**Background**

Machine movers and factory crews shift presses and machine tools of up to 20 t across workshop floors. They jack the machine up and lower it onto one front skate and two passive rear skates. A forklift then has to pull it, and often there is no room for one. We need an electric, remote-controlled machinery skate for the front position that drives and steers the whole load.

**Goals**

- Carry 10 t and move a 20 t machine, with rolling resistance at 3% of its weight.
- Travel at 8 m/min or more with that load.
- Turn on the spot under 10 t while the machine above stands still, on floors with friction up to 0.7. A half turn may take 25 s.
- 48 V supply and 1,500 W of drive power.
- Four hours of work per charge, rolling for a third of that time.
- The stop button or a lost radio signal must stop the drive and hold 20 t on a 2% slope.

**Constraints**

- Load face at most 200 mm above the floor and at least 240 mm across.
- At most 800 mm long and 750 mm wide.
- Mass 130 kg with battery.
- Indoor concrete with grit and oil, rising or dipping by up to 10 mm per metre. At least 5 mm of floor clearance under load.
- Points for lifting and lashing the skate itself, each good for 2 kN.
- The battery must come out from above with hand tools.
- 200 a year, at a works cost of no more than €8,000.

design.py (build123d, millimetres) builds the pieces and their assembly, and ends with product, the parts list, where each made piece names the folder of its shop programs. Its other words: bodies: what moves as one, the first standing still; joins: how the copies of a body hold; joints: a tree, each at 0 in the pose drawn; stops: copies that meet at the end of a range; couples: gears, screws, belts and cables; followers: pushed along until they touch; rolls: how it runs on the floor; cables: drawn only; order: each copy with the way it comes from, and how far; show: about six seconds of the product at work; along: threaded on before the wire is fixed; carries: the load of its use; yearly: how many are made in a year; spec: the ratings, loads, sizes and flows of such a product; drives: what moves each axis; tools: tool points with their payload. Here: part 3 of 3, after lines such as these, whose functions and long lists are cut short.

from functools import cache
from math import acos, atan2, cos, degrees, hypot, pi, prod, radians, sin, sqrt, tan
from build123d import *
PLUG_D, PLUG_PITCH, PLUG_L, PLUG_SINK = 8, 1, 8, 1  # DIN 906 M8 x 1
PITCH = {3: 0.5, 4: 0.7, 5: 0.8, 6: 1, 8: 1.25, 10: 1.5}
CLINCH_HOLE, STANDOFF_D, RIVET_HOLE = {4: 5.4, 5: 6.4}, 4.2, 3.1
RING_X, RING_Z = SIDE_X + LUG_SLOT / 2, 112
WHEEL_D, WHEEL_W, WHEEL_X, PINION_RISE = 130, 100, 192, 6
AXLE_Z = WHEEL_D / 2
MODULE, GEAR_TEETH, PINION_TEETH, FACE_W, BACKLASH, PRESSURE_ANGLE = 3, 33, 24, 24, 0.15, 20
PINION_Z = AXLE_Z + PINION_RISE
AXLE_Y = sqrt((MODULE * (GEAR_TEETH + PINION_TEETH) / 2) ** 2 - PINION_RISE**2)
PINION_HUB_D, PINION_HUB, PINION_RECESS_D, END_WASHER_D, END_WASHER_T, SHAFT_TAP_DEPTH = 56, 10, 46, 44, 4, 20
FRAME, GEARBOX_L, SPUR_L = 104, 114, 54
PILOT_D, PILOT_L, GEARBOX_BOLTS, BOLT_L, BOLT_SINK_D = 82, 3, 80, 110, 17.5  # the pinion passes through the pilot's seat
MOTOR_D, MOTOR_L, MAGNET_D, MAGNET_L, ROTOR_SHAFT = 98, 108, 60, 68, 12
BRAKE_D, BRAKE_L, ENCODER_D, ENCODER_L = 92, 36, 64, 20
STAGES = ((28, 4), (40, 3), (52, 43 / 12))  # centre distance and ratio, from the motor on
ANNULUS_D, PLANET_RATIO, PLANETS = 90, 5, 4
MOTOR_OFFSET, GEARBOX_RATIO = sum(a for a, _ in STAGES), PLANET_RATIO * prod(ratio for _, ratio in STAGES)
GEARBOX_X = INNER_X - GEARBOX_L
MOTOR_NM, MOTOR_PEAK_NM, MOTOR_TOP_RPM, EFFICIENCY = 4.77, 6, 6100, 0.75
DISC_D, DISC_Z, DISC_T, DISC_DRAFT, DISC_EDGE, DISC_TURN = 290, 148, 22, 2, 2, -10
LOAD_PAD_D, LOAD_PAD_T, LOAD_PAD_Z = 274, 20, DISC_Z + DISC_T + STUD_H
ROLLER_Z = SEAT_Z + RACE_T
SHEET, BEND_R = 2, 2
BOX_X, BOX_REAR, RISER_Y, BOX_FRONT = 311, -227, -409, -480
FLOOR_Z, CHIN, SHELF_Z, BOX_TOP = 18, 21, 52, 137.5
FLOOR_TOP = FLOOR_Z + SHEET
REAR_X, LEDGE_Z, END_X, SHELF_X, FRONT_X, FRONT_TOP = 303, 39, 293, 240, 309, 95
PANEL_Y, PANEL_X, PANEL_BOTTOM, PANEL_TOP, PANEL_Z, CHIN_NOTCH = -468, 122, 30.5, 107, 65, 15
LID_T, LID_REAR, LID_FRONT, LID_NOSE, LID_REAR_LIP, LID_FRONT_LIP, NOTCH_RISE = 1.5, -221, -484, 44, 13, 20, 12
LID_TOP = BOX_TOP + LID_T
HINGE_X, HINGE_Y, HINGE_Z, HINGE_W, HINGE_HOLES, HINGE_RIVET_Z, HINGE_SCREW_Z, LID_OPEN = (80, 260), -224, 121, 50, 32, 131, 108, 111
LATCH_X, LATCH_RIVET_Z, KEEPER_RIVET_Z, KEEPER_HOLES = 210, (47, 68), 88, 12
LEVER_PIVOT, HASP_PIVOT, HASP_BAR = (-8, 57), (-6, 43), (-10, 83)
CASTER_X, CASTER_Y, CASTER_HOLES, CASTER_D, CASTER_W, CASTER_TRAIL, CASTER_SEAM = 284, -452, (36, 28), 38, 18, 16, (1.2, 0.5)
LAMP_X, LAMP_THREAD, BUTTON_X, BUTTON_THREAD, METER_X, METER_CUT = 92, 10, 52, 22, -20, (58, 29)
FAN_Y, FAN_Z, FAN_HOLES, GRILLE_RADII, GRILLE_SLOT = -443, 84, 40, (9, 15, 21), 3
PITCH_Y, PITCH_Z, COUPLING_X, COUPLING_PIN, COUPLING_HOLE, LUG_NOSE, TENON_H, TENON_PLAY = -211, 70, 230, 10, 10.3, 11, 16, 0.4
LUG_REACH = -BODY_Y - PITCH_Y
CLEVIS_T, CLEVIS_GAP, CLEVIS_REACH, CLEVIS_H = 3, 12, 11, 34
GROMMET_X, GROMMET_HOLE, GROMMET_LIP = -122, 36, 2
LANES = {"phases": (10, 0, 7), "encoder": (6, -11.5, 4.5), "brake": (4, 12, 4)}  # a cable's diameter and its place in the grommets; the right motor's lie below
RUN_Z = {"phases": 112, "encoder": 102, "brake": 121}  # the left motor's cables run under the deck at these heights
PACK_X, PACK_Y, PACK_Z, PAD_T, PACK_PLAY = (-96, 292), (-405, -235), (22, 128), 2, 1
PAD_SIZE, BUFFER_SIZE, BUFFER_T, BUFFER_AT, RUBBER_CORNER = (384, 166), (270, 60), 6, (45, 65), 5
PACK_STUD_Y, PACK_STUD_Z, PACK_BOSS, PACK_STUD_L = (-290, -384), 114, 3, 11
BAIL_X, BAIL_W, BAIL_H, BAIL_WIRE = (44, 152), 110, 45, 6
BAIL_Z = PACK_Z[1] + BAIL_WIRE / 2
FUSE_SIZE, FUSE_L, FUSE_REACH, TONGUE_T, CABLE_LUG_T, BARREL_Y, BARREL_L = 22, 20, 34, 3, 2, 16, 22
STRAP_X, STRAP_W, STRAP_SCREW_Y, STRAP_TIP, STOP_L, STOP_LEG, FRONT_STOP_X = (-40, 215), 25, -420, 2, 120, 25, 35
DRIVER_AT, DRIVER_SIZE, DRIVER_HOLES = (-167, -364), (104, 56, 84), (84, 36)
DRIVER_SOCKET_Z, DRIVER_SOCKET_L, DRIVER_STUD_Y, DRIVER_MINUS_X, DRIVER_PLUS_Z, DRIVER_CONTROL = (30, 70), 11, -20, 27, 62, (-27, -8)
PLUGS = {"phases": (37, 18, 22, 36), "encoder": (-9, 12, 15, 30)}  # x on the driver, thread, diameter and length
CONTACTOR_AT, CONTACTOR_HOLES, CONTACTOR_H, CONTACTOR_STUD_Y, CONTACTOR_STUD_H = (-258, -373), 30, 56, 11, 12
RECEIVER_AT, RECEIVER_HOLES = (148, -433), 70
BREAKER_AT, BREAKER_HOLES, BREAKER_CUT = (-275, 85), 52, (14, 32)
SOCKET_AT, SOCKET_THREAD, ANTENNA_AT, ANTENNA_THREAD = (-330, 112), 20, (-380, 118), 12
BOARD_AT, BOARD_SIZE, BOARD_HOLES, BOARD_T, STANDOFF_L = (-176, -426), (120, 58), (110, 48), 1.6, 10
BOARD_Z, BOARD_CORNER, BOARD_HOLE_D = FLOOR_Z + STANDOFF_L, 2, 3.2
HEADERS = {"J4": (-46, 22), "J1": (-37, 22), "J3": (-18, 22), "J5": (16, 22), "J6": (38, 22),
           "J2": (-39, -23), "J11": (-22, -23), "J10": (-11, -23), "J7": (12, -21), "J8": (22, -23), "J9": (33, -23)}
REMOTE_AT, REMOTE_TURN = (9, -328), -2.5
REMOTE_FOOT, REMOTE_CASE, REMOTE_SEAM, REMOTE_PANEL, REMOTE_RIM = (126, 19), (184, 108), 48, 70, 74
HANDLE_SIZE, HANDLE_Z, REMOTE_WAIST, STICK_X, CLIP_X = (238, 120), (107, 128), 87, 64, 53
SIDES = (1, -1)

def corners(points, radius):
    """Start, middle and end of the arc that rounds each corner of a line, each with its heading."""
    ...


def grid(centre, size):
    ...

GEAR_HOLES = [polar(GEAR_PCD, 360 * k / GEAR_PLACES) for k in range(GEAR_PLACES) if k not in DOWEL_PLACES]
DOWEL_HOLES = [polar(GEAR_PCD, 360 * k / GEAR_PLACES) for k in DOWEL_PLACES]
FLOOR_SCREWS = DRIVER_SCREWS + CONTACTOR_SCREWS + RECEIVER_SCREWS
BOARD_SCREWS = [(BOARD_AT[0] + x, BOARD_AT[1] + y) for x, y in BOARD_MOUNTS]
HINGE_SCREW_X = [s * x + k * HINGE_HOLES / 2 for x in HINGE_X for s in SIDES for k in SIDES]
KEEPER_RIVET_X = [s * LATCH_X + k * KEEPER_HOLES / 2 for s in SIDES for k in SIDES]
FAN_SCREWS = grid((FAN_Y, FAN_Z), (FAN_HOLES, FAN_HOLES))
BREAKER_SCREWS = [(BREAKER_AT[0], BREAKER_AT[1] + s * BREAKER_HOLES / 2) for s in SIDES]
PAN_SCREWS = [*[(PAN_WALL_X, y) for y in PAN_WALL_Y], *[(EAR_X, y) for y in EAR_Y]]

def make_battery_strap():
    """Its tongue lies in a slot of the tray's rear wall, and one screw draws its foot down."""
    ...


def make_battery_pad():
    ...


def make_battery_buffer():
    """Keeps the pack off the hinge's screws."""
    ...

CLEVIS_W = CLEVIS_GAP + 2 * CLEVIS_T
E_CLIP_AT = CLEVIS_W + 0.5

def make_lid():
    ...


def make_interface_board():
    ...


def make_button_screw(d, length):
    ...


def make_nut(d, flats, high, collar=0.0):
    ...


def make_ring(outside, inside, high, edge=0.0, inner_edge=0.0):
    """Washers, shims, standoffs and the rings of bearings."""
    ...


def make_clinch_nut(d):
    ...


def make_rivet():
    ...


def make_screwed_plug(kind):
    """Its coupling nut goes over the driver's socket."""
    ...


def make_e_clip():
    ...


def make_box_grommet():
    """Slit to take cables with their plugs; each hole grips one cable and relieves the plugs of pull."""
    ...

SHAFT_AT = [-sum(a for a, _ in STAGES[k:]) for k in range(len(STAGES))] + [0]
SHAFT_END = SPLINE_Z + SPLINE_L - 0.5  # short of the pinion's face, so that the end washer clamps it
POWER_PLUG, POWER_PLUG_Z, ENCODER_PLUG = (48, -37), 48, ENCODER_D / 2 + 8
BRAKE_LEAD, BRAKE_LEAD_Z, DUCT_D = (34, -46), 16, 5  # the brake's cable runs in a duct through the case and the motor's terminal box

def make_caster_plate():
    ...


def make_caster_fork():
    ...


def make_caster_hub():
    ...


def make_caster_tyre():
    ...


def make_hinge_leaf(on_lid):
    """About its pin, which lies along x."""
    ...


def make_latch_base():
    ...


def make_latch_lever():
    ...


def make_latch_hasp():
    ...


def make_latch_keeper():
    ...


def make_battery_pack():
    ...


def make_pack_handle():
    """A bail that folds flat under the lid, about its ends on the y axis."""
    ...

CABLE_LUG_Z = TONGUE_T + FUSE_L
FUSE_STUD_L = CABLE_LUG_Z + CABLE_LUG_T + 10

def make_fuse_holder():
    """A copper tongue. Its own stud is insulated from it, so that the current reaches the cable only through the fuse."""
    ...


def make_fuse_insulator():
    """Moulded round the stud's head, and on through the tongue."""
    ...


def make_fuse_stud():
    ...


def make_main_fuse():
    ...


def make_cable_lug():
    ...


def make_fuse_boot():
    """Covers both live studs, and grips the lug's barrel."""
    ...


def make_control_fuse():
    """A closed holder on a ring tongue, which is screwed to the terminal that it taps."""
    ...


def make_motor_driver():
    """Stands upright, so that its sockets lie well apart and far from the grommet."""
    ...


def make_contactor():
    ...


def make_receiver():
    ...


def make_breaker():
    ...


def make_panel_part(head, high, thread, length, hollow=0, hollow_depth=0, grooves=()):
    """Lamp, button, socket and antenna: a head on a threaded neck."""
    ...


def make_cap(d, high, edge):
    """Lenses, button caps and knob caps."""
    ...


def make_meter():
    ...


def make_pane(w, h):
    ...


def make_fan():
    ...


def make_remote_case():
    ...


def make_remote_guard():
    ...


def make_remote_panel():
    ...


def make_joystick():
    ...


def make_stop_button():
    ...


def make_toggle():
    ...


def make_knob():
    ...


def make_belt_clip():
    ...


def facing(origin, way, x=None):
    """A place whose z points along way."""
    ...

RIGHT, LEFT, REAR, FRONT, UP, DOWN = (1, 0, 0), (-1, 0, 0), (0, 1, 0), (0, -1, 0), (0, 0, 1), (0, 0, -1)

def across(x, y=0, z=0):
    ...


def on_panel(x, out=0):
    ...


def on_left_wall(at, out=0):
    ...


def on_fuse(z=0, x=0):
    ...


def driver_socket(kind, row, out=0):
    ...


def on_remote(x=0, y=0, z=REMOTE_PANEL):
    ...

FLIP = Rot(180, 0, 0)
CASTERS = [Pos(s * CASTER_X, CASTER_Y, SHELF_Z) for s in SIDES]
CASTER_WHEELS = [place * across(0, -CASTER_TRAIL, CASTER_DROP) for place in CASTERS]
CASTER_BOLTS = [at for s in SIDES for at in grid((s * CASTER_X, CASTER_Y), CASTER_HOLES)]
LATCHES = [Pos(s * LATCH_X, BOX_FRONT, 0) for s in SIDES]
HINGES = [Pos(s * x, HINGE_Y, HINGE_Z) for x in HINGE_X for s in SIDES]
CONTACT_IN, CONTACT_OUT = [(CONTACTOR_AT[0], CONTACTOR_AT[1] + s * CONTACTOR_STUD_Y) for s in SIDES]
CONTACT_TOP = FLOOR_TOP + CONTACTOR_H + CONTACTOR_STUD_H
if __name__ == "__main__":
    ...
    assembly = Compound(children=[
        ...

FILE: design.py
        *[facing((s * (COUPLING_X + CLEVIS_W / 2 - E_CLIP_AT - 0.05), PITCH_Y, PITCH_Z), (-s, 0, 0), DOWN) * make_e_clip() for s in SIDES],  # Coupling clip
        facing((GROMMET_X, BOX_REAR, PITCH_Z), FRONT) * make_box_grommet(),  # Box grommet-1
        *[p * make_caster_plate() for p in CASTERS],  # Caster plate
        *[p * make_caster_fork() for p in CASTERS],  # Caster fork
        *[p * make_caster_hub() for p in CASTER_WHEELS],  # Caster hub
        *[p * make_caster_tyre() for p in CASTER_WHEELS],  # Caster tyre
        *[facing((*at, SHELF_Z - 2), DOWN) * make_button_screw(4, 10) for at in CASTER_BOLTS],  # Caster screw
        *[Pos(*at, SHELF_Z + SHEET) * make_nut(4, 7, 3.2, 1.8) for at in CASTER_BOLTS],  # Caster nut
        *[p * make_latch_base() for p in LATCHES],  # Latch base
        *[p * make_latch_lever() for p in LATCHES],  # Latch lever
        *[p * make_latch_hasp() for p in LATCHES],  # Latch hasp
        *[facing((s * LATCH_X, BOX_FRONT - 1, z), FRONT) * make_rivet() for s in SIDES for z in LATCH_RIVET_Z],  # Latch rivet

        Location() * make_lid(),  # Lid-1
        *[p * make_latch_keeper() for p in LATCHES],  # Latch keeper
        *[facing((x, LID_FRONT - 1.5, KEEPER_RIVET_Z), FRONT) * make_rivet() for x in KEEPER_RIVET_X],  # Keeper rivet
        *[p * make_hinge_leaf(True) for p in HINGES],  # Hinge lid leaf
        *[p * make_hinge_leaf(False) for p in HINGES],  # Hinge box leaf
        *[facing((x, LID_REAR, HINGE_RIVET_Z), REAR) * make_rivet() for x in HINGE_SCREW_X],  # Hinge rivet
        *[facing((x, BOX_REAR + 1.5, HINGE_SCREW_Z), REAR) * make_button_screw(4, 6) for x in HINGE_SCREW_X],  # Hinge screw
        *[facing((x, BOX_REAR - SHEET, HINGE_SCREW_Z), FRONT) * make_clinch_nut(4) for x in HINGE_SCREW_X],  # Hinge nut

        Pos(sum(PACK_X) / 2, sum(PACK_Y) / 2, FLOOR_TOP) * make_battery_pad(),  # Battery pad-1
        facing((BUFFER_AT[0], BOX_REAR - SHEET, BUFFER_AT[1]), FRONT) * make_battery_buffer(),  # Battery buffer-1
        Location() * make_battery_pack(),  # Battery pack-1
        *[Pos(x, sum(PACK_Y) / 2, BAIL_Z) * Rot(0, 0, turn) * make_pack_handle() for x, turn in zip(BAIL_X, (0, 180))],  # Pack handle
        *[Pos(x, 0, 0) * make_battery_strap() for x in STRAP_X],  # Battery strap
        *[Pos(x, STRAP_SCREW_Y, FLOOR_TOP + SHEET) * make_button_screw(5, 6) for x in STRAP_X],  # Strap screw
        *[facing((x, STRAP_SCREW_Y, FLOOR_Z), DOWN) * make_clinch_nut(5) for x in STRAP_X],  # Strap nut
        on_fuse() * make_fuse_holder(),  # Fuse holder-1
        on_fuse() * make_fuse_insulator(),  # Fuse insulator-1
        on_fuse() * make_fuse_stud(),  # Fuse stud-1
        on_fuse(TONGUE_T) * make_main_fuse(),  # Main fuse-1
        on_fuse(CABLE_LUG_Z) * make_cable_lug(),  # Cable lug-1
        on_fuse(CABLE_LUG_Z + CABLE_LUG_T) * make_nut(8, 13, 6.8),  # Fuse nut-1
        on_fuse() * make_fuse_boot(),  # Fuse boot-1
        *[facing((PACK_X[0] - PACK_BOSS - out, y, PACK_STUD_Z), LEFT) * make_nut(8, 13, 6.8) for y, out in zip(PACK_STUD_Y, (TONGUE_T, 0))],  # Terminal nut
        on_left_wall(BREAKER_AT) * make_breaker(),  # Main breaker-1
        *[on_left_wall(at) * make_button_screw(3, 8) for at in BREAKER_SCREWS],  # Breaker screw
        Pos(*CONTACTOR_AT, FLOOR_TOP) * make_contactor(),  # Contactor-1
        Pos(*CONTACT_IN, CONTACT_TOP) * make_control_fuse(),  # Control fuse-1
        Pos(*CONTACT_IN, CONTACT_TOP + 1.5) * make_button_screw(5, 8),  # Terminal screw-1
        Pos(*DRIVER_AT, FLOOR_TOP) * make_motor_driver(),  # Motor driver-1
        *[facing(driver_socket("phases", row), REAR) * make_screwed_plug("phases") for row in (0, 1)],  # Phase plug
        *[facing(driver_socket("encoder", row), REAR) * make_screwed_plug("encoder") for row in (0, 1)],  # Encoder plug
        Pos(*RECEIVER_AT, FLOOR_TOP) * make_receiver(),  # Radio receiver-1
        *[facing((*at, FLOOR_Z), DOWN) * make_button_screw(4, 8) for at in FLOOR_SCREWS],  # Floor screw
        Pos(*BOARD_AT, BOARD_Z) * make_interface_board(),  # Interface board-1
        *[Pos(*at, FLOOR_Z) * make_ring(STANDOFF_D, 3, STANDOFF_L) for at in BOARD_SCREWS],  # Standoff
        *[Pos(*at, BOARD_Z + BOARD_T) * make_button_screw(3, 6) for at in BOARD_SCREWS],  # Board screw
        facing((END_X, FAN_Y, FAN_Z), LEFT) * make_fan(),  # Fan-1
        *[across(END_X + SHEET, *at) * make_button_screw(3, 10) for at in FAN_SCREWS],  # Fan screw
        on_left_wall(SOCKET_AT) * make_panel_part(26, 6, SOCKET_THREAD, 20, 15, 12),  # Charge socket-1
        on_left_wall(SOCKET_AT, -SHEET) * FLIP * make_nut(SOCKET_THREAD, 24, 4),  # Socket nut-1
        on_left_wall(ANTENNA_AT) * make_panel_part(28, 12, ANTENNA_THREAD, 12),  # Antenna-1
        on_left_wall(ANTENNA_AT, -SHEET) * FLIP * make_nut(ANTENNA_THREAD, 18, 6),  # Antenna nut-1
        on_panel(METER_X) * make_meter(),  # Battery meter-1
        on_panel(METER_X - 1, 2) * make_pane(34, 20),  # Meter glass-1
        on_panel(BUTTON_X) * make_panel_part(26, 2.5, BUTTON_THREAD, 28, 17, 3),  # Power button-1
        on_panel(BUTTON_X, -0.5) * make_cap(15, 3, 1),  # Button cap-1
        on_panel(BUTTON_X, -SHEET) * FLIP * make_nut(BUTTON_THREAD, 25, 3),  # Button nut-1
        *[on_panel(s * LAMP_X) * make_panel_part(23, 9, LAMP_THREAD, 20, 17, 3, (2, 5)) for s in SIDES],  # Lamp
        *[on_panel(s * LAMP_X, 6) * make_cap(17, 4, 2.5) for s in SIDES],  # Lamp lens
        *[on_panel(s * LAMP_X, -SHEET) * FLIP * make_nut(LAMP_THREAD, 16, 5) for s in SIDES],  # Lamp nut

        on_remote(z=0) * make_remote_case(),  # Remote case-1
        on_remote(z=0) * make_remote_guard(),  # Remote guard-1
        on_remote(z=REMOTE_PANEL - 2) * make_remote_panel(),  # Remote panel-1
        *[on_remote(s * STICK_X, -4) * make_joystick() for s in SIDES],  # Remote joystick
        on_remote(0, 36) * make_cap(24, 9, 1),  # Remote stop collar-1
        on_remote(0, 36, REMOTE_PANEL + 9) * make_stop_button(),  # Remote stop button-1
        *[on_remote(s * 31, 42) * make_toggle() for s in SIDES],  # Remote toggle
        *[on_remote(s * STICK_X, 41) * make_knob() for s in SIDES],  # Remote knob
        *[on_remote(s * STICK_X, 41, REMOTE_PANEL + 19) * make_cap(10, 1.5, 0.8) for s in SIDES],  # Remote knob cap
        on_remote(-27, 16) * make_cap(7, 6, 2.5),  # Remote green light-1
        on_remote(27, 16) * make_cap(7, 6, 2.5),  # Remote red light-1
        *[on_remote(*at) * make_cap(8, 4, 1.5) for at in ((-20, 27), (-30, -26), (30, -26))],  # Remote key
        on_remote(0, -1) * make_pane(40, 36),  # Remote window-1
        *[on_remote(s * CLIP_X, -HANDLE_SIZE[1] / 2, REMOTE_RIM - 6) * Rot(90, 0, 0) * make_belt_clip() for s in SIDES],  # Remote belt clip
    ])

# ================================================================ The product
BLUE, LID_BLUE, BLACK, YELLOW = "#1c8ade paint", "#33a6f0 paint", "#161616 paint", "#ffc130 plastic"
S355, STAINLESS, ALLOY = "structural steel S355", "stainless steel 304", "alloy steel 42CrMo4"
GEARMOTOR = ("synchronous traction gear motor 48 V 750 W 1500 rpm (6100 top), 104 frame, with sealed case-hardened spur and planetary gearbox 215:1 for 770 N m (970 peak), "
             "spring brake 4 N m, encoder and thermistor")
WHEEL_BEARING = "sealed spherical roller bearing BS2-2206-2RS C3, 30 x 62 x 25"
LARGE_BEARING = "sealed spherical roller bearing BS2-2207-2RS C3, 35 x 72 x 28"
THRUST_BEARING = "needle thrust bearing 220 x 270 x 10 with two hardened washers, 800 kN static"
CASTER, LATCH, HINGE = "swivel caster 38 x 18, polyurethane", "spring claw toggle latch with 2 mm of take-up, stainless", "torque hinge 50 x 33, 2.3 N m"
REMOTE = "radio remote 2.4 GHz with two joysticks, stop button and its own battery"
METER, BUTTON, LAMP = "snap-in battery meter 8 to 100 V", "latching push button switch 22 mm, 60 V 5 A", "LED work lamp 12 V 1.5 W, 23 mm"
SOCKET = "charge socket 54.6 V 10 A, 20 mm, keyed"

PACK = "lithium battery pack 13S, 48 V 60 Ah, with protection board (BMS), thermistor, fused charge port and two folding handles"
FUSE_HOLDER = "terminal fuse holder 58 V with insulated M8 stud"


def made(name, material, finish, threads=None):
    return {name: {"folder": name.lower().replace(" ", "_"), "material": material, "finish": finish, **({"threads": threads} if threads else {})}}


def unit(name, material, finish, grams, **more):
    return {"bought": name, "material": material, "finish": finish, "grams": grams, **more}


def thread(d, start, way, length, male=False, pitch=None):
    return {"male": male, "d": d, "pitch": pitch or PITCH[d], "from": list(start), "to": list(Vector(start) + Vector(way) * length)}


def neck(d, length):
    return [thread(d, (0, 0, 0), DOWN, length, True, 1)]


def copies(name, *numbers):
    return [f"{name}-{k}" for k in numbers]


def each(name, count, first=1):
    return copies(name, *range(first, first + count))


def put(names, way=None, travel=40, **more):
    names = [names] if isinstance(names, str) else names
    return {"put": names, **({"from": list(way), "travel": travel} if way else {}), **more}


REMOTE_PIECES = {"case": (1, "#22262c plastic", 620), "guard": (1, YELLOW, 300), "panel": (1, "#2e2a26 plastic", 60), "joystick": (2, "black rubber", 60),
                 "stop collar": (1, YELLOW, 10), "stop button": (1, "#e0283c plastic", 15), "toggle": (2, "blackened steel", 12), "knob": (2, "black plastic", 8),
                 "knob cap": (2, "#f08a3c plastic", 1), "green light": (1, "#50e060 plastic", 1), "red light": (1, "#d82830 plastic", 1), "key": (3, "chrome", 1),
                 "window": (1, "#a39c94 plastic", 5), "belt clip": (2, "blackened steel", 10)}
REMOTE_COPIES = [copy for name, (count, _, _) in REMOTE_PIECES.items() for copy in each(f"Remote {name}", count)]

pieces = {
    **made("Deck", S355, BLUE), **made("Front plate", S355, BLUE), **made("Rear plate", S355, BLUE), **made("Outer wall", S355, BLUE),
    **made("Inner wall", S355, BLUE), **made("Wall tie", S355, BLUE), **made("Gear shield", S355, BLUE), **made("Ring lug", S355, BLUE), **made("Tow ring", S355, BLUE),
    **made("Coupling lug", S355, BLUE), **made("Side cover", "steel DC01", BLACK), **made("Belly guard", "steel DC01", BLACK),
    **made("Gear pan", "aluminium 6061-T6", "aluminium"), **made("Pan gasket", "foam", "black foam"), **made("Hub seal", "rubber NBR", "black rubber"),
    **made("Pinion", ALLOY, "steel"), **made("End washer", S355, "zinc steel"),
    **made("Wheel core", S355, "blackened steel"), **made("Tread", "rubber", "#3a3f3a plastic"), **made("Wheel gear", ALLOY, "steel"),
    **made("Inner spacer", S355, "zinc steel"), **made("Middle spacer", S355, "zinc steel"), **made("Outer spacer", S355, "zinc steel"),
    **made("Axle", ALLOY, "blackened steel"), **made("Axle flag", S355, "blackened steel"),
    **made("Turntable disc", "ductile iron", "#242528 paint"), **made("Pivot pin", "steel C45", "blackened steel"), **made("Pivot bush", "phosphor bronze", "bronze"),
    **made("Load pad", "rubber NBR", "black rubber"),
    **made("Turntable seal", "felt", "dark grey felt"), **made("Tray", STAINLESS, "#1b1b1d paint"), **made("Front wall", STAINLESS, "#6e6d6b paint"),
    **made("Right end wall", STAINLESS, "#1b1b1d paint"), **made("Left end wall", STAINLESS, "#1b1b1d paint"),
    **made("Right caster shelf", STAINLESS, "#1b1b1d paint"), **made("Left caster shelf", STAINLESS, "#1b1b1d paint"),
    **made("Battery stop", STAINLESS, "stainless steel"), **made("Clevis", STAINLESS, "stainless steel"), **made("Coupling pin", "steel C45", "zinc steel"),
    **made("Wall doubler", STAINLESS, "stainless steel"), **made("Lid", "steel DC01", LID_BLUE), **made("Battery strap", STAINLESS, "stainless steel"), **made("Battery pad", "rubber CR", "black rubber"),
    **made("Battery buffer", "rubber CR", "black rubber"), **made("Interface board", "FR4", "green"),
    "Cover screw": {"bought": "ISO4762 M5x10", "finish": "blackened steel"}, "Guard screw": {"bought": "ISO7380 M5x10"},
    "Gearbox bolt": {"bought": f"ISO4762 M10x{BOLT_L}"}, "Shaft screw": {"bought": "ISO7380 M8x20"}, "Gear screw": {"bought": "ISO4762 M6x40"},
    "Pan screw": {"bought": "ISO7380 M4x12"}, "Clamp screw": {"bought": "ISO4762 M4x40"}, "Fuse nut": {"bought": "ISO4032 M8"}, "Terminal screw": {"bought": "ISO7380 M5x8"},
    "Gear dowel": {"bought": "ISO2338 6x20"}, "Flag washer": {"bought": "ISO7089 M8", "finish": "blackened steel"},
    "Flag screw": {"bought": "ISO4762 M8x20", "finish": "blackened steel"}, "Coupling clip": {"bought": "DIN6799 8"},
    "Caster screw": {"bought": "ISO7380 M4x10"}, "Caster nut": {"bought": "ISO10511 M4"}, "Latch rivet": {"bought": "RIVET 3x3"},
    "Keeper rivet": {"bought": "RIVET 3x3", "finish": LID_BLUE}, "Hinge rivet": {"bought": "RIVET 3x3", "finish": LID_BLUE},
    "Hinge screw": {"bought": "ISO7380 M4x6"}, "Hinge nut": {"bought": "CLINCH M4"}, "Strap screw": {"bought": "ISO7380 M5x6"}, "Strap nut": {"bought": "CLINCH M5"},
    "Terminal nut": {"bought": "ISO4032 M8"}, "Breaker screw": {"bought": "ISO7380 M3x8"}, "Floor screw": {"bought": "ISO7380 M4x8"},
    "Standoff": {"bought": "STANDOFF M3x10"}, "Board screw": {"bought": "ISO7380 M3x6"},
    "Fan screw": {"bought": "ISO7380 M3x10", "finish": "blackened steel"},
    "Lamp nut": {"bought": "ISO4035 M10x1"}, "Antenna nut": {"bought": "ISO4035 M12x1"},
    "Grease nipple": unit("grease nipple DIN 71412 C M6, 90 degrees", "steel", "zinc steel", 8, threads=neck(6, 5.5)),
    "Breather": unit("sintered breather vent M6", "brass", "brass", 3, threads=neck(6, 5.5)),
    "Deck plug": unit("taper screw plug DIN 906 M8 x 1 with sealant", "steel", "zinc steel", 2, threads=neck(PLUG_D, PLUG_L)),
    "Cable clamp": unit("split three-cable clamp with rubber lining", "PA6-GF30", "black plastic", 18),
    "Turntable nipple": unit("flush grease nipple DIN 3405 D1 M6", "steel", "blackened steel", 2, threads=neck(6, 5.5)),
    "Pivot shim": unit("shim ring DIN 988 30 x 42 x 2", "steel", "steel", 11),
    "Retaining ring": unit("retaining ring DIN 471 30 x 1.5", "spring steel", "blackened steel", 3, flexible=True),
    "Frame grommet": unit("open oval grommet 38 x 52 for a 10 mm wall", "rubber", "black rubber", 6),
    "Box grommet": unit("split six-cable grommet 36 for a 2 mm wall", "rubber", "black rubber", 7),
    "Bearing outer ring": unit(WHEEL_BEARING, "steel", "steel", 200), "Bearing inner ring": unit(WHEEL_BEARING, "steel", "steel", 140),
    "Large bearing outer ring": unit(LARGE_BEARING, "steel", "steel", 310), "Large bearing inner ring": unit(LARGE_BEARING, "steel", "steel", 210),
    "Thrust base race": unit(THRUST_BEARING, "steel", "steel", 378), "Thrust race": unit(THRUST_BEARING, "steel", "steel", 378), "Thrust cage": unit(THRUST_BEARING, "steel", "steel", 400),
    "Gearbox case": unit(GEARMOTOR, "aluminium", "aluminium", 2800), "Gearbox first shaft": unit(GEARMOTOR, "steel", "steel", 250),
    "Gearbox second shaft": unit(GEARMOTOR, "steel", "steel", 440), "Gearbox sun shaft": unit(GEARMOTOR, "steel", "steel", 1020),
    "Gearbox output": unit(GEARMOTOR, "steel", "steel", 1880, threads=[thread(8, (0, 0, SHAFT_END), DOWN, SHAFT_TAP_DEPTH)]),
    "Motor stator": unit(GEARMOTOR, "aluminium", BLACK, 2800), "Motor rotor": unit(GEARMOTOR, "steel", "steel", 1700),
    "Motor brake": unit(GEARMOTOR, "steel", "zinc steel", 1070), "Motor encoder": unit(GEARMOTOR, "ABS", "black plastic", 90),
    "Caster plate": unit(CASTER, "steel", "zinc steel", 30), "Caster fork": unit(CASTER, "steel", "zinc steel", 45),
    "Caster hub": unit(CASTER, "PA6", "#9aa0b0 plastic", 9), "Caster tyre": unit(CASTER, "TPU", "#f58a2c plastic", 13),
    "Latch base": unit(LATCH, STAINLESS, "chrome", 7), "Latch lever": unit(LATCH, STAINLESS, "chrome", 8), "Latch hasp": unit(LATCH, STAINLESS, "chrome", 10),
    "Latch keeper": unit("keeper for the toggle latch", "steel", LID_BLUE, 4),
    "Hinge lid leaf": unit(HINGE, STAINLESS, "stainless steel", 11), "Hinge box leaf": unit(HINGE, STAINLESS, "stainless steel", 19),
    "Battery pack": unit(PACK, "steel", "#2a56a8 plastic", 14500, threads=[thread(8, (PACK_X[0] - PACK_BOSS, y, PACK_STUD_Z), LEFT, PACK_STUD_L, True) for y in PACK_STUD_Y]),
    "Pack handle": unit(PACK, "steel", "zinc steel", 48),
    "Fuse holder": unit(FUSE_HOLDER, "copper", "copper", 28), "Fuse insulator": unit(FUSE_HOLDER, "PBT-GF30", "black plastic", 2),
    "Fuse stud": unit(FUSE_HOLDER, STAINLESS, "stainless steel", 14, threads=[thread(8, (0, 0, FUSE_STUD_L), DOWN, FUSE_STUD_L - TONGUE_T, True)]),
    "Main fuse": unit("terminal fuse 58 V 80 A", "PBT-GF30", "#c8c8c0 plastic", 25),
    "Cable lug": unit("angled cable lug 10 mm2, M8", "copper", "copper", 12), "Fuse boot": unit("insulating boot for the terminal fuse", "rubber", "red rubber", 16),
    "Control fuse": unit("blade fuse 58 V 5 A in a closed holder with ring terminal", "PA6", "black plastic", 8),
    "Phase plug": unit("keyed motor plug M18, three poles, 60 A peak", "PA6", "black plastic", 25, threads=[thread(PLUGS["phases"][1], (0, 0, 0), UP, DRIVER_SOCKET_L - 1, pitch=1)]),
    "Encoder plug": unit("keyed encoder plug M12, eight poles", "PA6", "black plastic", 12, threads=[thread(PLUGS["encoder"][1], (0, 0, 0), UP, DRIVER_SOCKET_L - 1, pitch=1)]),
    "Main breaker": unit("circuit breaker switch 80 V DC 70 A", "bakelite", "black plastic", 110, threads=[thread(3, (0, s * BREAKER_HOLES / 2, -SHEET), DOWN, 8) for s in SIDES]),
    "Contactor": unit("sealed DC contactor 100 A, coil 12 V 4 W", "PBT-GF30", "black plastic", 190,
                      threads=[*[thread(4, (0, s * CONTACTOR_HOLES / 2, 0), UP, 8) for s in SIDES], thread(5, (0, CONTACTOR_STUD_Y, CONTACTOR_H + CONTACTOR_STUD_H), DOWN, 9)]),
    "Motor driver": unit("dual servo motor driver 48 V 80 A, 2 x 60 A peak, with CAN and contactor output", "aluminium", "aluminium", 750,
                         threads=[*[thread(4, (*at, 0), UP, 8) for at in grid((0, 0), DRIVER_HOLES)],
                                  *[thread(d, (x, DRIVER_SIZE[1] / 2, z), REAR, DRIVER_SOCKET_L, True, 1) for x, d, _, _ in PLUGS.values() for z in DRIVER_SOCKET_Z]]),
    "Radio receiver": unit("radio receiver 2.4 GHz 12 V 1 W with CAN and stop relay", "ABS", YELLOW, 150, threads=[thread(4, (s * RECEIVER_HOLES / 2, 0, 0), UP, 8) for s in SIDES]),
    "Antenna": unit("puck antenna 2.4 GHz, M12", "ABS", "black plastic", 20, threads=neck(ANTENNA_THREAD, 12)),
    "Fan": unit("fan 50 x 15, 12 V 1.5 W, with M3 inserts", "PBT-GF30", "black plastic", 25, threads=[thread(3, (*at, 0), UP, 15) for at in grid((0, 0), (FAN_HOLES, FAN_HOLES))]),
    "Charge socket": unit(SOCKET, "zinc", "chrome", 25, threads=neck(SOCKET_THREAD, 20)),
    "Socket nut": unit("panel nut M20 x 1", "brass", "chrome", 6, threads=[thread(SOCKET_THREAD, (0, 0, 0), UP, 4, pitch=1)]),
    "Battery meter": unit(METER, "ABS", "black plastic", 22), "Meter glass": unit(METER, "glass", "#7fa596 plastic", 2),
    "Power button": unit(BUTTON, STAINLESS, "chrome", 30, threads=neck(BUTTON_THREAD, 28)), "Button cap": unit(BUTTON, STAINLESS, "stainless steel", 3),
    "Button nut": unit("panel nut M22 x 1", "brass", "chrome", 4, threads=[thread(BUTTON_THREAD, (0, 0, 0), UP, 3, pitch=1)]),
    "Lamp": unit(LAMP, "aluminium", BLACK, 12, threads=neck(LAMP_THREAD, 20)), "Lamp lens": unit(LAMP, "PC", "#f6f6e8 plastic", 1),
    **{f"Remote {name}": unit(REMOTE, "PA6-GF30", finish, grams) for name, (_, finish, grams) in REMOTE_PIECES.items()},
}

# The right motor lies ahead of the turntable, next to wheel 1; the left one behind it, next to wheel 3.
WHEELS = {1: "right front wheel", 2: "right rear wheel", 3: "left rear wheel", 4: "left front wheel"}
DRIVES = {1: "right", 2: "left"}
GEARBOX_SHAFTS = (("rotor", "Motor rotor"), ("first shaft", "Gearbox first shaft"), ("second shaft", "Gearbox second shaft"), ("sun", "Gearbox sun shaft"), ("pinion", "Gearbox output"))
GEARMOTOR_PARTS = ("Gearbox case", "Motor stator", "Motor brake", "Motor encoder", *(piece for _, piece in GEARBOX_SHAFTS))
SHAFT_RATIOS = [*(-ratio for _, ratio in STAGES), PLANET_RATIO]
BOX_FITTINGS = {"Tray": 1, "Front wall": 1, "Right end wall": 1, "Left end wall": 1, "Right caster shelf": 1, "Left caster shelf": 1, "Battery stop": 2, "Wall doubler": 2, "Clevis": 2,
                "Coupling pin": 2, "Coupling clip": 2, "Box grommet": 1, "Caster plate": 2, "Caster screw": 8, "Caster nut": 8, "Latch base": 2, "Latch rivet": 4,
                "Hinge box leaf": 4, "Hinge screw": 8, "Hinge nut": 8, "Battery pad": 1, "Battery buffer": 1, "Battery pack": 1, "Battery strap": 2, "Strap screw": 2, "Strap nut": 2,
                "Fuse holder": 1, "Fuse insulator": 1, "Fuse stud": 1, "Cable lug": 1, "Fuse nut": 1, "Fuse boot": 1, "Control fuse": 1, "Terminal screw": 1, "Phase plug": 2, "Encoder plug": 2,
                "Main fuse": 1, "Terminal nut": 2, "Main breaker": 1, "Breaker screw": 2, "Contactor": 1, "Motor driver": 1, "Radio receiver": 1, "Floor screw": 8,
                "Interface board": 1, "Standoff": 6, "Board screw": 6, "Fan": 1, "Fan screw": 4, "Charge socket": 1, "Socket nut": 1, "Antenna": 1,
                "Antenna nut": 1, "Battery meter": 1, "Meter glass": 1, "Power button": 1, "Button cap": 1, "Button nut": 1, "Lamp": 2, "Lamp lens": 2, "Lamp nut": 2}
UNLATCHED = {f"{side} lever": 60 for side in DRIVES.values()}
RATIO = GEARBOX_RATIO * GEAR_TEETH / PINION_TEETH
PITCH_RANGE = round(degrees(atan2(CLEVIS_H / 2, CLEVIS_REACH) - acos(LUG_REACH / hypot(CLEVIS_H / 2, CLEVIS_REACH))))


def hinge(name, on, at, axis, **more):
    return {"name": name, "type": "hinge", "on": on, "moves": name, "at": list(at), "axis": list(axis), **more}


bodies = {
    "frame": ["Deck-1"],
    "turntable": ["Turntable disc-1", "Pivot bush-1", "Pivot shim-1", "Thrust race-1", *each("Turntable nipple", 2), "Load pad-1"],
    "cage": ["Thrust cage-1"],
    "box": [copy for name, count in BOX_FITTINGS.items() for copy in each(name, count)],
    "lid": ["Lid-1", *each("Latch keeper", 2), *each("Keeper rivet", 4), *each("Hinge lid leaf", 4), *each("Hinge rivet", 8)],
    "left handle": ["Pack handle-1"], "right handle": ["Pack handle-2"],
    "remote": REMOTE_COPIES,
}
joints = [
    hinge("turntable", "frame", (0, 0, DISC_Z), UP),
    hinge("cage", "frame", (0, 0, ROLLER_Z), UP),
    hinge("box", "frame", (0, PITCH_Y, PITCH_Z), RIGHT, range=[-PITCH_RANGE, PITCH_RANGE]),  # its casters follow bumps and dips of the floor
    hinge("lid", "box", (0, HINGE_Y, HINGE_Z), LEFT, range=[0, LID_OPEN], after=UNLATCHED, holds_by=["Hinge lid leaf-1", "Hinge box leaf-1"]),
    *[hinge(f"{side} handle", "box", (x, sum(PACK_Y) / 2, BAIL_Z), way, range=[0, 180], after={**UNLATCHED, "lid": LID_OPEN}, holds_by="hand")
      for side, x, way in zip(("left", "right"), BAIL_X, (FRONT, REAR))],
    {"name": "remote", "type": "slide", "on": "box", "moves": "remote", "at": [*REMOTE_AT, LID_TOP], "axis": list(UP), "range": [0, 300], "loose": True},
]
stops = [{"joint": "lid", "at": 0, "between": ["Lid-1", "Right end wall-1"]}, {"joint": "lid", "at": LID_OPEN, "between": ["Lid-1", "Deck-1"]},
         *[{"joint": "box", "at": s * PITCH_RANGE, "between": ["Clevis-1", "Front plate-1"]} for s in SIDES]]
couples, followers = [], []

# MAG welds on the frame, with mandrels through the walls' seats and all lower edges of the gear cases on one flat plate of the jig. TIG on the box.
# The seams round each gear case are continuous and tight; on the bay's side the inner walls' seams pause where the gearboxes pass.
joins = [
    *[["Deck-1", other, "weld"] for other in ("Front plate-1", "Rear plate-1", *each("Inner wall", 2))],
    *[[plate, wall, "weld"] for plate in ("Front plate-1", "Rear plate-1") for wall in (*each("Inner wall", 2), *each("Outer wall", 2))],
    *[[f"Wall tie-{k}", f"{wall} wall-{k}", "weld"] for k in DRIVES for wall in ("Inner", "Outer")],
    *[[f"Wall tie-{k}", "Deck-1", "weld"] for k in DRIVES], *[[f"Pan gasket-{k}", f"Gear pan-{k}", "glue"] for k in DRIVES],
    *[[f"Gear shield-{k}", other, "weld"] for k, name in WHEELS.items() for other in ("Deck-1", f"Wall tie-{(k + 1) // 2}", "Front plate-1" if "front" in name else "Rear plate-1")],
    *[[lug, f"Outer wall-{k // 4 + 1}", "weld"] for k, lug in enumerate(each("Ring lug", 8))],
    *[[lug, "Front plate-1", "weld"] for lug in each("Coupling lug", 2)],
    *[["Tray-1", other, "weld"] for other in ("Front wall-1", "Right end wall-1", "Left end wall-1", "Right caster shelf-1", "Left caster shelf-1",
                                             *each("Battery stop", 2), *each("Wall doubler", 2), *each("Clevis", 2))],
    *[[f"{side} end wall-1", other, "weld"] for side in ("Right", "Left") for other in ("Front wall-1", f"{side} caster shelf-1")],
    *[["Tray-1", other, "press"] for other in (*each("Hinge nut", 8), *each("Strap nut", 2), *each("Standoff", 6))],  # hardened self-clinching parts
    ["Pivot pin-1", "Deck-1", "press"], ["Pivot bush-1", "Turntable disc-1", "press"], ["Load pad-1", "Turntable disc-1", "press"], ["Retaining ring-1", "Pivot pin-1", "snap"], ["Turntable seal-1", "Deck-1", "glue"],
    ["Frame grommet-1", "Front plate-1", "snap"], ["Box grommet-1", "Tray-1", "snap"], ["Battery meter-1", "Front wall-1", "snap"],
    ["Battery pad-1", "Tray-1", "glue"], ["Battery buffer-1", "Tray-1", "glue"], ["Fuse boot-1", "Cable lug-1", "press"],
]
wheel_steps = []
for k, name in WHEELS.items():
    s, side = (1, 1) if k < 3 else (-1, 2)
    y, out, back = (-1) ** k * s * AXLE_Y, (s, 0, 0), (-s, 0, 0)
    screws, dowels = [each(piece, len(holes), len(holes) * (k - 1) + 1) for piece, holes in (("Gear screw", GEAR_HOLES), ("Gear dowel", DOWEL_HOLES))]
    bodies[name] = [f"Wheel core-{k}", f"Tread-{k}", f"Wheel gear-{k}", *dowels, *screws, f"Bearing outer ring-{k}", f"Large bearing outer ring-{k}"]
    bodies[f"ring {k}"] = [f"Tow ring-{k}"]
    joints += [hinge(name, "frame", (s * (WHEEL_X + WHEEL_W / 2), y, AXLE_Z), RIGHT),
               hinge(f"ring {k}", "frame", (s * RING_X, y, RING_Z), (0, -s, 0), slack=True)]
    joins += [[f"Tread-{k}", f"Wheel core-{k}", "overmould"], [f"Axle flag-{k}", f"Axle-{k}", "weld"],
              *[[other, f"Wheel core-{k}", "press"] for other in (*dowels, f"Bearing outer ring-{k}", f"Large bearing outer ring-{k}")]]
    wheel_steps += [
        {"group": name, "steps": [
            put(f"Wheel core-{k}"), put(f"Tread-{k}", out, 110),
            put([f"Bearing outer ring-{k}", f"Bearing inner ring-{k}"], back),
            put(f"Middle spacer-{k}", out, 90), put([f"Large bearing outer ring-{k}", f"Large bearing inner ring-{k}"], out),
            put(dowels, back), {"group": f"gear {k}", "steps": [put(f"Wheel gear-{k}"), put(f"Hub seal-{k}", out)]},
            put(f"@gear {k}", back), put(screws, back), put(f"Inner spacer-{k}", back), put(f"Outer spacer-{k}", out)]},
        put(f"@{name}", DOWN, 140),
        {"group": f"axle {k}", "steps": [put(f"Axle-{k}"), put(f"Axle flag-{k}", out)]},
        put(f"@axle {k}", out, 200), put(f"Flag washer-{k}", out), put(f"Flag screw-{k}", out)]

drive_steps, side_steps = [], []
for (k, side), s in zip(DRIVES.items(), SIDES):
    out, back = (s, 0, 0), (-s, 0, 0)
    for (name, piece), offset in zip(GEARBOX_SHAFTS, [*SHAFT_AT, 0]):
        bodies[f"{side} {name}"] = [f"{piece}-{k}"]
        joints.append(hinge(f"{side} {name}", "frame", (s * GEARBOX_X, s * offset, PINION_Z), RIGHT))
    bodies[f"{side} pinion"] += [f"Pinion-{k}", f"End washer-{k}", f"Shaft screw-{k}"]
    couples += [{"follows": f"{side} pinion", "drive": WHEELS[2 * k - 1], "ratio": -GEAR_TEETH / PINION_TEETH, "between": [f"Pinion-{k}", f"Wheel gear-{2 * k - 1}"]},
                {"follows": WHEELS[2 * k], "drive": f"{side} pinion", "ratio": -PINION_TEETH / GEAR_TEETH, "between": [f"Wheel gear-{2 * k}", f"Pinion-{k}"]},
                *[{"follows": f"{side} {fast[0]}", "drive": f"{side} {slow[0]}", "ratio": ratio, "between": [f"{fast[1]}-{k}", f"{slow[1]}-{k}"], "unit": True}
                  for fast, slow, ratio in list(zip(GEARBOX_SHAFTS, GEARBOX_SHAFTS[1:], SHAFT_RATIOS))[::-1]]]
    drive_steps += [
        {"group": f"{side} drive", "steps": [
            put([f"{name}-{k}" for name in GEARMOTOR_PARTS]), put(f"Pinion-{k}", out), put(f"End washer-{k}", out), put(f"Shaft screw-{k}", out),
            put(each("Gearbox bolt", 4, 4 * k - 3), back, 130)]},
        put(f"@{side} drive", path=[[-41 * s, 0, 0], [0, 0, -130]]),
        {"group": f"{side} pan", "steps": [put(f"Gear pan-{k}"), put(f"Pan gasket-{k}", UP)]}, put(f"@{side} pan", DOWN, 80)]
    bodies |= {f"{side} caster": [f"Caster fork-{k}"], f"{side} caster wheel": [f"Caster hub-{k}", f"Caster tyre-{k}"],
               f"{side} lever": [f"Latch lever-{k}"], f"{side} hasp": [f"Latch hasp-{k}"]}
    joints += [hinge(f"{side} caster", "box", (s * CASTER_X, CASTER_Y, SHELF_Z), UP),
               hinge(f"{side} caster wheel", f"{side} caster", (s * CASTER_X, CASTER_Y - CASTER_TRAIL, CASTER_D / 2), RIGHT),
               # The lever is held past centre by the claw, which pulls on the keeper and is 1 mm shorter when free
               hinge(f"{side} lever", "box", (s * LATCH_X, BOX_FRONT + LEVER_PIVOT[0], LEVER_PIVOT[1]), LEFT, range=[0, 60], holds_by=[f"Latch lever-{k}", f"Latch base-{k}"]),
               hinge(f"{side} hasp", f"{side} lever", (s * LATCH_X, BOX_FRONT + HASP_PIVOT[0], HASP_PIVOT[1]), RIGHT, range=[0, 100])]
    followers.append({"joint": f"{side} hasp", "between": [f"Latch hasp-{k}", f"Latch keeper-{k}", *each("Keeper rivet", 2, 2 * k - 1)], "pushed": True})
    side_steps += [put([f"Caster {part}-{k}" for part in ("plate", "fork", "hub", "tyre")], DOWN, 60),
                   put([f"Latch {part}-{k}" for part in ("base", "lever", "hasp")], FRONT), put([f"Lamp-{k}", f"Lamp lens-{k}"], FRONT)]

order = [
    put("Deck-1"), put(each("Inner wall", 2), DOWN, 120), put("Front plate-1", FRONT), put("Rear plate-1", REAR),
    put("Wall tie-1", RIGHT, 150), put("Wall tie-2", LEFT, 150), put(each("Gear shield", 2), RIGHT, 150), put(each("Gear shield", 2, 3), LEFT, 150),
    put("Outer wall-1", RIGHT), put("Outer wall-2", LEFT), put(each("Coupling lug", 2), FRONT),
    put(each("Tow ring", 2), RIGHT), put(each("Ring lug", 4), RIGHT), put(each("Tow ring", 2, 3), LEFT), put(each("Ring lug", 4, 5), LEFT),
    put(each("Deck plug", 4), UP), put("Pivot pin-1", UP), put("Turntable seal-1", UP), put(["Thrust base race-1", "Thrust cage-1", "Thrust race-1"], UP),
    {"group": "turntable", "steps": [put("Turntable disc-1"), put("Pivot bush-1", DOWN), put(each("Turntable nipple", 2), UP)]}, put("@turntable", UP, 60),
    put("Pivot shim-1", UP), put("Retaining ring-1", UP), put("Frame grommet-1", FRONT),
    *[put([f"Grease nipple-{k}", f"Breather-{k}"], path=[[10 * s, 0, 0], [0, 0, 40]]) for k, s in zip(DRIVES, SIDES)],
    *wheel_steps, *drive_steps, put(each("Pan screw", 2 * len(PAN_SCREWS)), DOWN),
    {"group": "box", "steps": [
        put("Tray-1"), put(each("Hinge nut", 8), FRONT, 20), put(each("Strap nut", 2), DOWN), put(each("Standoff", 6), DOWN),
        put(["Right caster shelf-1", "Left caster shelf-1"], UP, 100), put(each("Battery stop", 2), UP, 130),
        put(each("Wall doubler", 2), path=[[0, -10, 0], [0, 0, 130]]), put(each("Clevis", 2), REAR),
        put(["Right end wall-1", "Left end wall-1"], UP, 130), put("Front wall-1", UP, 110),
        *side_steps, put(each("Caster screw", 8), DOWN, 60), put(each("Caster nut", 8), UP, 20), put(each("Latch rivet", 4), FRONT),
        put(each("Lamp nut", 2), REAR, 25), put(["Power button-1", "Button cap-1"], FRONT), put("Button nut-1", REAR, 30), put(["Battery meter-1", "Meter glass-1"], FRONT),
        put("Fan-1", UP, 90), put(each("Fan screw", 4), RIGHT), put("Box grommet-1", REAR),
        put(["Charge socket-1", "Antenna-1"], LEFT), put(["Socket nut-1", "Antenna nut-1"], RIGHT, 25),
        put("Contactor-1", path=[[60, 0, 0], [0, 0, 130]]), put("Main breaker-1", path=[[20, 0, 0], [0, 0, 100]]), put(each("Breaker screw", 2), LEFT),
        put("Control fuse-1", UP, 60), put("Terminal screw-1", UP, 60), put(["Motor driver-1", "Radio receiver-1"], UP, 130), put(each("Floor screw", 8), DOWN),
        put("Interface board-1", UP, 100), put(each("Board screw", 6), UP, 100), put("Battery pad-1", UP, 130),
        put("Battery buffer-1", path=[[0, -10, 0], [0, 0, 110]]), put(["Battery pack-1", *each("Pack handle", 2)], UP, 130),
        put(each("Battery strap", 2), path=[[0, -5, 0], [0, 0, 110]]), put(each("Strap screw", 2), UP, 100),
        put([*each("Phase plug", 2), *each("Encoder plug", 2)], REAR, 15),
        put(["Fuse holder-1", "Fuse insulator-1", "Fuse stud-1"], LEFT, 15), put(each("Terminal nut", 2), LEFT, 15),
        put("Main fuse-1", LEFT, 35), put("Cable lug-1", LEFT, 15), put("Fuse nut-1", LEFT, 15), put("Fuse boot-1", LEFT, 50),
        {"group": "lid", "steps": [put("Lid-1"), put(each("Latch keeper", 2), FRONT), put(each("Keeper rivet", 4), FRONT),
                                   put([*each("Hinge lid leaf", 4), *each("Hinge box leaf", 4)], DOWN), put(each("Hinge rivet", 8), REAR)]},
        put("@lid", UP, 80, aside={hasp: [0, -12, 0] for hasp in each("Latch hasp", 2)}), put(each("Hinge screw", 8), REAR)]},
    put("@box", FRONT, 60), put("Coupling pin-1", RIGHT, 90), put("Coupling pin-2", LEFT, 90), put(each("Coupling clip", 2), UP, 90),
    put("Cable clamp-1", DOWN, 130), put(each("Clamp screw", 2), DOWN, 130), put("Belly guard-1", DOWN), put(each("Guard screw", 4), DOWN), put(each("Side cover", 2), UP), put(each("Cover screw", 8), UP),
    put("Load pad-1", UP), put(REMOTE_COPIES, UP),
]


def cable(d, finish, *points):
    """Straight runs between the points, with bends of 3.4 diameters' radius. What lies behind the pitch axis belongs to the frame."""
    first, second, last, before = (Vector(points[k]) for k in (0, 1, -1, -2))
    spots = [(first, (second - first).normalized()), *(spot for arc in corners(points, 3.4 * d) for spot in (arc[0], arc[2])), (last, (last - before).normalized())]
    return {"d": d, "finish": finish, "through": [["frame" if at.Y > PITCH_Y else "box", list(at), list(way)] for at, way in spots]}


def service_loop(kind, side, y, z):
    """From a run across the bay at y and z: a free quarter turn and a wave, loosely through the frame's window, and into the box's grommet. The brakes' run straight on to the board."""
    x, level = LANE_X[kind], PITCH_Z + side * LANES[kind][2]
    end = {"phases": -246, "encoder": -254, "brake": BOARD_AT[1] + HEADERS["J5"][1]}[kind]
    return [(x, y, z), (x, WAVE_Y[0], z), (x, WAVE_Y[1], level), (x, end, level)]


def through_clamp(kind, y):
    """The left motor's cables pass under the deck and between the gearboxes, then loop."""
    z = RUN_Z[kind]
    return [(0, y, z), (0, -y, z), *service_loop(kind, 1, -y, z)]


def header(name, z, dx=0):
    """From a header of the board straight up to z."""
    x, y = BOARD_AT[0] + HEADERS[name][0] + dx, BOARD_AT[1] + HEADERS[name][1]
    return [(x, y, BOARD_Z + BOARD_T), (x, y, z)]


def into_driver(kind, row):
    return [driver_socket(kind, row, PLUGS[kind][3] + out) for out in (18, 0)]


def to_brake_header(name, side):
    return header(name, PITCH_Z + side * LANES["brake"][2])[::-1]


def along_nose(name, y, z):
    up = header(name, z)
    return [*up, (up[0][0] + 28, y, z)]


def to_panel(name, y, x, depth):
    return cable(3, "black rubber", *along_nose(name, y, PANEL_Z), (x, y, PANEL_Z), (x, PANEL_Y + depth, PANEL_Z))


LANE_X = {kind: GROMMET_X + x for kind, (_, x, _) in LANES.items()}
DRIVER_TOP, STUD_Z = FLOOR_TOP + DRIVER_SIZE[2], FLOOR_TOP + DRIVER_PLUS_Z
DRIVER_MINUS, CONTROL_AT = [(DRIVER_AT[0] + x, DRIVER_AT[1] + y) for x, y in ((DRIVER_MINUS_X, DRIVER_STUD_Y), DRIVER_CONTROL)]
FUSE_OUT = (PACK_X[0] - PACK_BOSS - CABLE_LUG_Z - BARREL_L, PACK_STUD_Y[0] + FUSE_REACH - BARREL_Y, PACK_STUD_Z)
CONTROL_FUSE_OUT, COIL_AT = (CONTACT_IN[0] + 27, CONTACT_IN[1]), (CONTACTOR_AT[0], CONTACTOR_AT[1] - 25)
BREAKER_X, BREAKER_IN, BREAKER_OUT = -END_X + 57, BREAKER_AT[1] + 22, BREAKER_AT[1] - 22
PHASE_X, PHASE_Y, PHASE_Z = GEARBOX_X - POWER_PLUG_Z, MOTOR_OFFSET - POWER_PLUG[0], PINION_Z + POWER_PLUG[1]
BRAKE_X, BRAKE_Y, BRAKE_Z = GEARBOX_X + SPUR_L + BRAKE_LEAD_Z, MOTOR_OFFSET - BRAKE_LEAD[0], PINION_Z + BRAKE_LEAD[1]
ENCODER_X, ENCODER_Y = GEARBOX_X - MOTOR_L - ENCODER_L / 2, MOTOR_OFFSET - ENCODER_PLUG
WAVE_Y, ENCODER_RUN_Y, RETURN_X = (-120, -164), 59, {"phases": 118, "brake": 130}
RED, DARK, ORANGE, GREY = "red rubber", "black rubber", "orange rubber", "grey rubber"

# Rails:
#   48 V 60 A   pack - holder's tongue - 80 A fuse - lug on the insulated stud - 70 A breaker - contactor - dual driver, and back; 10 mm2
#   48 V 1.5 A  contactor's input - 5 A fuse on that terminal - 1.5 mm2 - board J1 - panel button J7 - converter, brakes, meter J8 and precharge
#   12 V 1 A    converter on the board - receiver J2, lamps J9 and J10, fan J11
#   12 V stop   receiver's stop relay (J2) - precharge switch, driver's enable (J3), contactor coil J4, and through the driver's release contact the gates of the brake switches.
#               The driver earths the coil once its bus is charged. A diode keeps the bus from feeding the board.
#               The remote's stop button, a lost signal or the panel button ends this rail: contactor and precharge open, and the brakes close.
#   54.6 V 10 A charge socket - charge port of the pack's protection board
# Right and left motor: one driver channel each, 30 A rated and limited to 38 A for 10 s, on 3 x 4 mm2. A loaded turn runs at 2.1 m/min on rated torque, and takes 38 A from the pack.
# Encoders and winding thermistors: the driver's two inputs; it cuts the current back when a motor is hot.
# Right and left brake: 48 V 15 W from J6 and J5. Stick commands: CAN from the receiver through J2 and J3 to the driver.
# The six cables across the box's hinge are finely stranded. The box's grommet grips them, and next the right motor's own glands or the clamp under the deck.
# Between these each hangs free in a loop with 50 mm of slack or more, of which the box's pitch takes up 4 mm.
cables = [
    cable(7, RED, FUSE_OUT, (-170, *FUSE_OUT[1:]), (-210, BREAKER_AT[0], BREAKER_IN), (BREAKER_X, BREAKER_AT[0], BREAKER_IN)),
    cable(7, RED, (BREAKER_X - 6, BREAKER_AT[0] - 5, BREAKER_OUT), (BREAKER_X - 6, -295, BREAKER_OUT), (CONTACT_IN[0], -335, STUD_Z), (CONTACT_IN[0], CONTACT_IN[1] + 6, STUD_Z)),
    cable(7, RED, (CONTACT_OUT[0] + 6, CONTACT_OUT[1], STUD_Z), (DRIVER_AT[0] - DRIVER_SIZE[0] / 2 - 12, DRIVER_MINUS[1], STUD_Z)),
    cable(7, DARK, (PACK_X[0] - PACK_BOSS - PACK_STUD_L, PACK_STUD_Y[1], PACK_STUD_Z), (DRIVER_MINUS[0] + 7, DRIVER_MINUS[1], PACK_STUD_Z)),
    cable(6, DARK, (-END_X + 18, *SOCKET_AT), (PACK_X[0] - 12, *SOCKET_AT)),
    cable(3, RED, *header("J1", 116, -2), (*CONTROL_FUSE_OUT, 116), (*CONTROL_FUSE_OUT, CONTACT_TOP + 12)),
    cable(3, DARK, *header("J1", 124, 2), (DRIVER_MINUS[0] - 7, DRIVER_MINUS[1], DRIVER_TOP + 8)),
    cable(3, GREY, *header("J4", 74), (*COIL_AT, 74), (*COIL_AT, FLOOR_TOP + 40)),
    cable(4, GREY, *header("J3", DRIVER_TOP + 5), (CONTROL_AT[0], CONTROL_AT[1] - 6, DRIVER_TOP + 5)),
    cable(5, GREY, *along_nose("J2", RECEIVER_AT[1], 84), (RECEIVER_AT[0] - 31, RECEIVER_AT[1], 84), (RECEIVER_AT[0] - 31, RECEIVER_AT[1], FLOOR_TOP + 36)),
    cable(3, DARK, (RECEIVER_AT[0] + 10, RECEIVER_AT[1], FLOOR_TOP + 38), (RECEIVER_AT[0] + 10, RECEIVER_AT[1], ANTENNA_AT[1]), (-262, RECEIVER_AT[1], ANTENNA_AT[1]),
          (-262, *ANTENNA_AT), (-END_X + 10, *ANTENNA_AT)),
    cable(3, DARK, *along_nose("J11", FAN_Y + 20, FAN_Z + 14), (END_X - 15, FAN_Y + 20, FAN_Z + 14)),
    to_panel("J9", -430, -LAMP_X, 20), to_panel("J8", -426, METER_X, 22), to_panel("J7", -422, BUTTON_X, 28), to_panel("J10", -418, LAMP_X, 20),
    cable(10, ORANGE, (PHASE_X, -PHASE_Y, PHASE_Z), *service_loop("phases", -1, -PHASE_Y, PHASE_Z), *into_driver("phases", 0)),
    cable(10, ORANGE, (-PHASE_X, PHASE_Y, PHASE_Z), (RETURN_X["phases"], PHASE_Y, PHASE_Z), (RETURN_X["phases"], PHASE_Y, RUN_Z["phases"]),
          *through_clamp("phases", PHASE_Y), *into_driver("phases", 1)),
    cable(6, GREY, (ENCODER_X, -ENCODER_Y, PINION_Z), (ENCODER_X, -ENCODER_RUN_Y, PINION_Z), *service_loop("encoder", -1, -ENCODER_RUN_Y, PINION_Z), *into_driver("encoder", 0)),
    cable(6, GREY, (-ENCODER_X, ENCODER_Y, PINION_Z), (-ENCODER_X, ENCODER_RUN_Y, PINION_Z), (GEARBOX_X, ENCODER_RUN_Y, RUN_Z["encoder"]),
          *through_clamp("encoder", ENCODER_RUN_Y), *into_driver("encoder", 1)),
    cable(4, DARK, (BRAKE_X, -BRAKE_Y, BRAKE_Z), *service_loop("brake", -1, -BRAKE_Y, BRAKE_Z), *to_brake_header("J6", -1)),
    cable(4, DARK, (-BRAKE_X, BRAKE_Y, BRAKE_Z), (RETURN_X["brake"], BRAKE_Y, BRAKE_Z), (RETURN_X["brake"], PHASE_Y, RUN_Z["brake"]),
          *through_clamp("brake", PHASE_Y), *to_brake_header("J5", 1)),
]


def steered(angle):
    """The two sides run against each other, and the skate turns under its turntable, which the load holds still; seen from the frame"""
    wheel = angle * (WHEEL_X + WHEEL_W / 2) / AXLE_Z
    return {"turntable": -angle, "cage": -angle / 2, WHEELS[1]: -wheel, WHEELS[3]: wheel}


CASTERS_IN_TURN = {f"{side} caster": -degrees(atan2(-CASTER_Y, s * CASTER_X)) for side, s in zip(DRIVES.values(), SIDES)}

product = {
    "name": "Radio-controlled electric machinery skate, 20 t",
    "yearly": 200,
    "pieces": pieces, "bodies": bodies, "joins": joins, "joints": joints, "stops": stops, "couples": couples, "followers": followers,
    "rolls": {"along": list(FRONT), "wheels": [*[[name, f"Tread-{k}"] for k, name in WHEELS.items()], *[[f"{side} caster wheel", f"Caster tyre-{k}"] for k, side in DRIVES.items()]]},
    "drives": [{"joint": WHEELS[2 * k - 1], "by": [f"Motor stator-{k}", f"Motor rotor-{k}"], "rated": round(MOTOR_NM * RATIO * EFFICIENCY),
                "peak": round(MOTOR_PEAK_NM * RATIO * EFFICIENCY), "speed": round(6 * MOTOR_TOP_RPM / RATIO), "brake": True} for k in DRIVES],
    "tools": [{"on": "Turntable disc-1", "at": [0, 0, LOAD_PAD_Z + LOAD_PAD_T], "payload_kg": 10000}],
    "carries": [{"on": ["Turntable disc-1"], "newtons": 98100}],
    "cables": cables,
    "order": order,
    "show": [{"move": {"roll": -300}, "seconds": 1.7}, {"move": CASTERS_IN_TURN, "seconds": 0.4}, {"move": steered(180), "seconds": 2.4},
             {"move": {"right caster": -180, "left caster": -180}, "seconds": 0.4}, {"move": {"roll": 150}, "seconds": 2}],
    "spec": {"size": [670, 680, None], "grams": 130000, "volts": 48, "watts": 1500, "run_hours": 4},
}
